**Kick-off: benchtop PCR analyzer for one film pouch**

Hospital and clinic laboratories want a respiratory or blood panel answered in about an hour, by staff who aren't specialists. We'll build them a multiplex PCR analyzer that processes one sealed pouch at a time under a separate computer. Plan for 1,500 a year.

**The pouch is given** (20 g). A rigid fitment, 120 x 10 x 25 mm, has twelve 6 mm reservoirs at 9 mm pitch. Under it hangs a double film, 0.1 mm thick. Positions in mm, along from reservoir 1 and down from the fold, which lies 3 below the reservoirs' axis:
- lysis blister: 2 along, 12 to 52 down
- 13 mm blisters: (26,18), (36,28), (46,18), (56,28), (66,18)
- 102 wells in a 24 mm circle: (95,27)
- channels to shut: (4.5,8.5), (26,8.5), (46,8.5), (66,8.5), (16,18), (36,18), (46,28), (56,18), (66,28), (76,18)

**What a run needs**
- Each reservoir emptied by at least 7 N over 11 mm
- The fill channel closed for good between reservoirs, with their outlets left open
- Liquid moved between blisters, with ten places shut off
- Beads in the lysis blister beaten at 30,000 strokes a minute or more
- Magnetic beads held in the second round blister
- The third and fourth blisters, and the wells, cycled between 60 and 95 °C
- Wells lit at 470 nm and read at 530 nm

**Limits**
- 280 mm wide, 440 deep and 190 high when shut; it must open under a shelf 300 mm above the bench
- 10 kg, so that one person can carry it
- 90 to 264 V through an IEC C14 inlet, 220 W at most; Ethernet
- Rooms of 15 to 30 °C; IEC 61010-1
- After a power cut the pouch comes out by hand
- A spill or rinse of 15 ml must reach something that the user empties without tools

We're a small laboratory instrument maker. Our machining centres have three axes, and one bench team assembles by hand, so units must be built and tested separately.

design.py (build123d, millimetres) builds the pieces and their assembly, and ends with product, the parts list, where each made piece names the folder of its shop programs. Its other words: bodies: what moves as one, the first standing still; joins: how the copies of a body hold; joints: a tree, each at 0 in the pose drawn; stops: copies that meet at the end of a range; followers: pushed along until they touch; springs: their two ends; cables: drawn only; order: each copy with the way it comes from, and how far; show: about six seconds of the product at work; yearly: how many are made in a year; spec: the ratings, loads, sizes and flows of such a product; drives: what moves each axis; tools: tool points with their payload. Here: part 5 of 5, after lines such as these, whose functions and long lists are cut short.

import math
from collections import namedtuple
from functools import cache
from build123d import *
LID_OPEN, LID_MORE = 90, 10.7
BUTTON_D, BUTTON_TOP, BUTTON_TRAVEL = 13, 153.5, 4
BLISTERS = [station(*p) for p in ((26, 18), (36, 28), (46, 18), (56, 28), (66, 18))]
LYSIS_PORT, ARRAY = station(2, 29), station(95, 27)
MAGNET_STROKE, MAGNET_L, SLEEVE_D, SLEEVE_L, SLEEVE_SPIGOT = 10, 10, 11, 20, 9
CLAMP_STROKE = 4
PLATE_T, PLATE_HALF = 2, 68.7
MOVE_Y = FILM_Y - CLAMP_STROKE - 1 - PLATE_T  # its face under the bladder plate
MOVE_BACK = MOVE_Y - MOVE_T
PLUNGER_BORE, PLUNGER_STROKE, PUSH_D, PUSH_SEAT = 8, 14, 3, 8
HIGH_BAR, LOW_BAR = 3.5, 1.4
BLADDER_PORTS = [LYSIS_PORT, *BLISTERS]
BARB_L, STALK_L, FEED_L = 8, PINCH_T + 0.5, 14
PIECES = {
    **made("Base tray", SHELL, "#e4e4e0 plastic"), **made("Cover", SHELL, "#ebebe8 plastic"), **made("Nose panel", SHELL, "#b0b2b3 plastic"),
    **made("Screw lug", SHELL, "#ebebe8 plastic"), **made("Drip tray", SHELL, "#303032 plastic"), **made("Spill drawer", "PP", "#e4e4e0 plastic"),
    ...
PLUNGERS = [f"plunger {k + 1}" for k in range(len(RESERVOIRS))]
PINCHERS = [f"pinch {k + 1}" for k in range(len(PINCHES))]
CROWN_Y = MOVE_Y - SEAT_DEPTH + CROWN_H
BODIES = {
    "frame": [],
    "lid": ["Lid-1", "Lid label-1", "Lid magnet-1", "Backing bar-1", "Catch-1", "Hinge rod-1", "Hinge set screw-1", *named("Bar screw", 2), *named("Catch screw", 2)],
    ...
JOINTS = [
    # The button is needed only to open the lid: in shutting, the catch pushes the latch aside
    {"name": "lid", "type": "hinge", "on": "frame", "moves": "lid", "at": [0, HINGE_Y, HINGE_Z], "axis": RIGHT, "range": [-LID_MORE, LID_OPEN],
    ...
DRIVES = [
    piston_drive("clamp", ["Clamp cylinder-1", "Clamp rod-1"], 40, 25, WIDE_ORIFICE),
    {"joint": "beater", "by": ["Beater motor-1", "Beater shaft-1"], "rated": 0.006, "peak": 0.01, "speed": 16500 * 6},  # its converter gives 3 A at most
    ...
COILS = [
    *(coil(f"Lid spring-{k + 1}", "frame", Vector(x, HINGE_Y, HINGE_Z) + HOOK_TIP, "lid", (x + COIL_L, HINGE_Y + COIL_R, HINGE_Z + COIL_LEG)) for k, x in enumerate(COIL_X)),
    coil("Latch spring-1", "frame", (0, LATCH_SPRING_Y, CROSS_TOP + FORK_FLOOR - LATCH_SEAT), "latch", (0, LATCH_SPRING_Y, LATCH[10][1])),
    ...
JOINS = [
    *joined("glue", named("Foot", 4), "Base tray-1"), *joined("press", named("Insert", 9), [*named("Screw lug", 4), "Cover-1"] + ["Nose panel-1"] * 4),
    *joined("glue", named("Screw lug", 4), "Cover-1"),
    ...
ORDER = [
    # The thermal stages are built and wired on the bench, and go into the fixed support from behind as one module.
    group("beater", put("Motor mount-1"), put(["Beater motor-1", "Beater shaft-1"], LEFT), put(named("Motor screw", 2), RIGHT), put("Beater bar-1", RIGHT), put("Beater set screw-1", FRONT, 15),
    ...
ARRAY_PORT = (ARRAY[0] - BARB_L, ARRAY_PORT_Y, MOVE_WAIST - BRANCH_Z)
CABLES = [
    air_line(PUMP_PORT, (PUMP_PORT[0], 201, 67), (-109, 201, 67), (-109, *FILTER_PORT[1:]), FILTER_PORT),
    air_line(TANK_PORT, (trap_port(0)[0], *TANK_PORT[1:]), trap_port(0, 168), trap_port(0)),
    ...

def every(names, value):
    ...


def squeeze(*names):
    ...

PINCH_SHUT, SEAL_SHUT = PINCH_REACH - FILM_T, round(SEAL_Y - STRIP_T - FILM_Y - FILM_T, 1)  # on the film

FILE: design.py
SHOW = [
    {"move": {"button": BUTTON_TRAVEL, "lid": 60}, "seconds": 0.5}, {"move": {"lid": LID_OPEN}, "seconds": 0.3},
    {"move": {"button": 0, "clamp": CLAMP_STROKE}, "seconds": 0.4}, {"move": {"sealer": SEAL_SHUT, **every(PINCHERS[1:], PINCH_SHUT)}, "seconds": 0.4},
    {"move": {"sealer": 0, **every(PLUNGERS[:2], PLUNGER_STROKE)}, "seconds": 0.4},
    {"move": {"beater": 1440, "pinch 1": PINCH_SHUT}, "seconds": 0.8, "steady": True},
    {"move": {"magnet": MAGNET_STROKE, **every(PLUNGERS[2:5], PLUNGER_STROKE), **every(("pinch 2", "pinch 5", "pinch 6"), 0), **squeeze("lysis bladder", "bladder 1")}, "seconds": 0.5},
    {"move": {"magnet": 0, **every(PLUNGERS[5:7], PLUNGER_STROKE), **every(("pinch 3", "pinch 7", "pinch 8"), 0), **squeeze("bladder 2", "bladder 3")}, "seconds": 0.5},
    {"move": {**every(PLUNGERS[7:], PLUNGER_STROKE), **every(("pinch 4", "pinch 9", "pinch 10"), 0), **squeeze("bladder 4", "bladder 5", "array bladder")}, "seconds": 0.5},
    {"light": True, "seconds": 0.4},
    {"move": {**every([*PLUNGERS, *PINCHERS, "clamp"], 0), **squeeze(), "button": BUTTON_TRAVEL}, "seconds": 0.5},
    {"move": {"lid": 0}, "seconds": 0.6}, {"move": {"button": 0}, "seconds": 0.2},
]

product = {
    "name": "PCR analyzer",
    "yearly": 1500,
    "pieces": PIECES,
    "bodies": BODIES,
    "joins": JOINS,
    "joints": JOINTS,
    "stops": [{"joint": "lid", "at": LID_OPEN, "between": ["Catch-1", "Latch fork-1"]}, {"joint": "lid", "at": -LID_MORE, "between": ["Lid-1", "Rod plate-1"]},
              {"joint": "button", "at": BUTTON_TRAVEL, "between": ["Button-1", "Latch fork-1"]},
              {"joint": "drawer", "at": 0, "between": ["Spill drawer-1", "Base tray-1"]},
              {"joint": "clamp", "at": CLAMP_STROKE, "between": ["Movable support-1", "Fixed support-1"]}],
    "followers": [{"joint": "latch", "between": ["Latch-1", "Button-1"], "toward": -1}],
    "springs": COILS,
    "drives": DRIVES,
    "tools": [{"on": "Bladder plate-1", "at": [0, MOVE_Y + PLATE_T, BLISTERS[1][1]], "payload_kg": 0.02}],
    "cables": CABLES,
    "order": ORDER,
    "show": SHOW,
    "spec": {"size": [254, 393, None], "grams": 9000, "volts": 230, "watts": 220, "hot": {"First spreader-1": 95, "Array spreader-1": 95, "Seal heater-1": 160},
             "flows": [*({"of": "air", "bar": LOW_BAR, "in": [x, MOVE_BACK - STALK_L - BARB_L + 1, z], "out": [x, CROWN_Y - 1.3, z], "bore": 1} for x, z in BLADDER_PORTS),
                       {"of": "air", "bar": LOW_BAR, "in": [ARRAY_PORT[0] + 1, *ARRAY_PORT[1:]], "out": [ARRAY[0], CROWN_Y - 1.3, ARRAY[1]], "bore": 1}]},
}
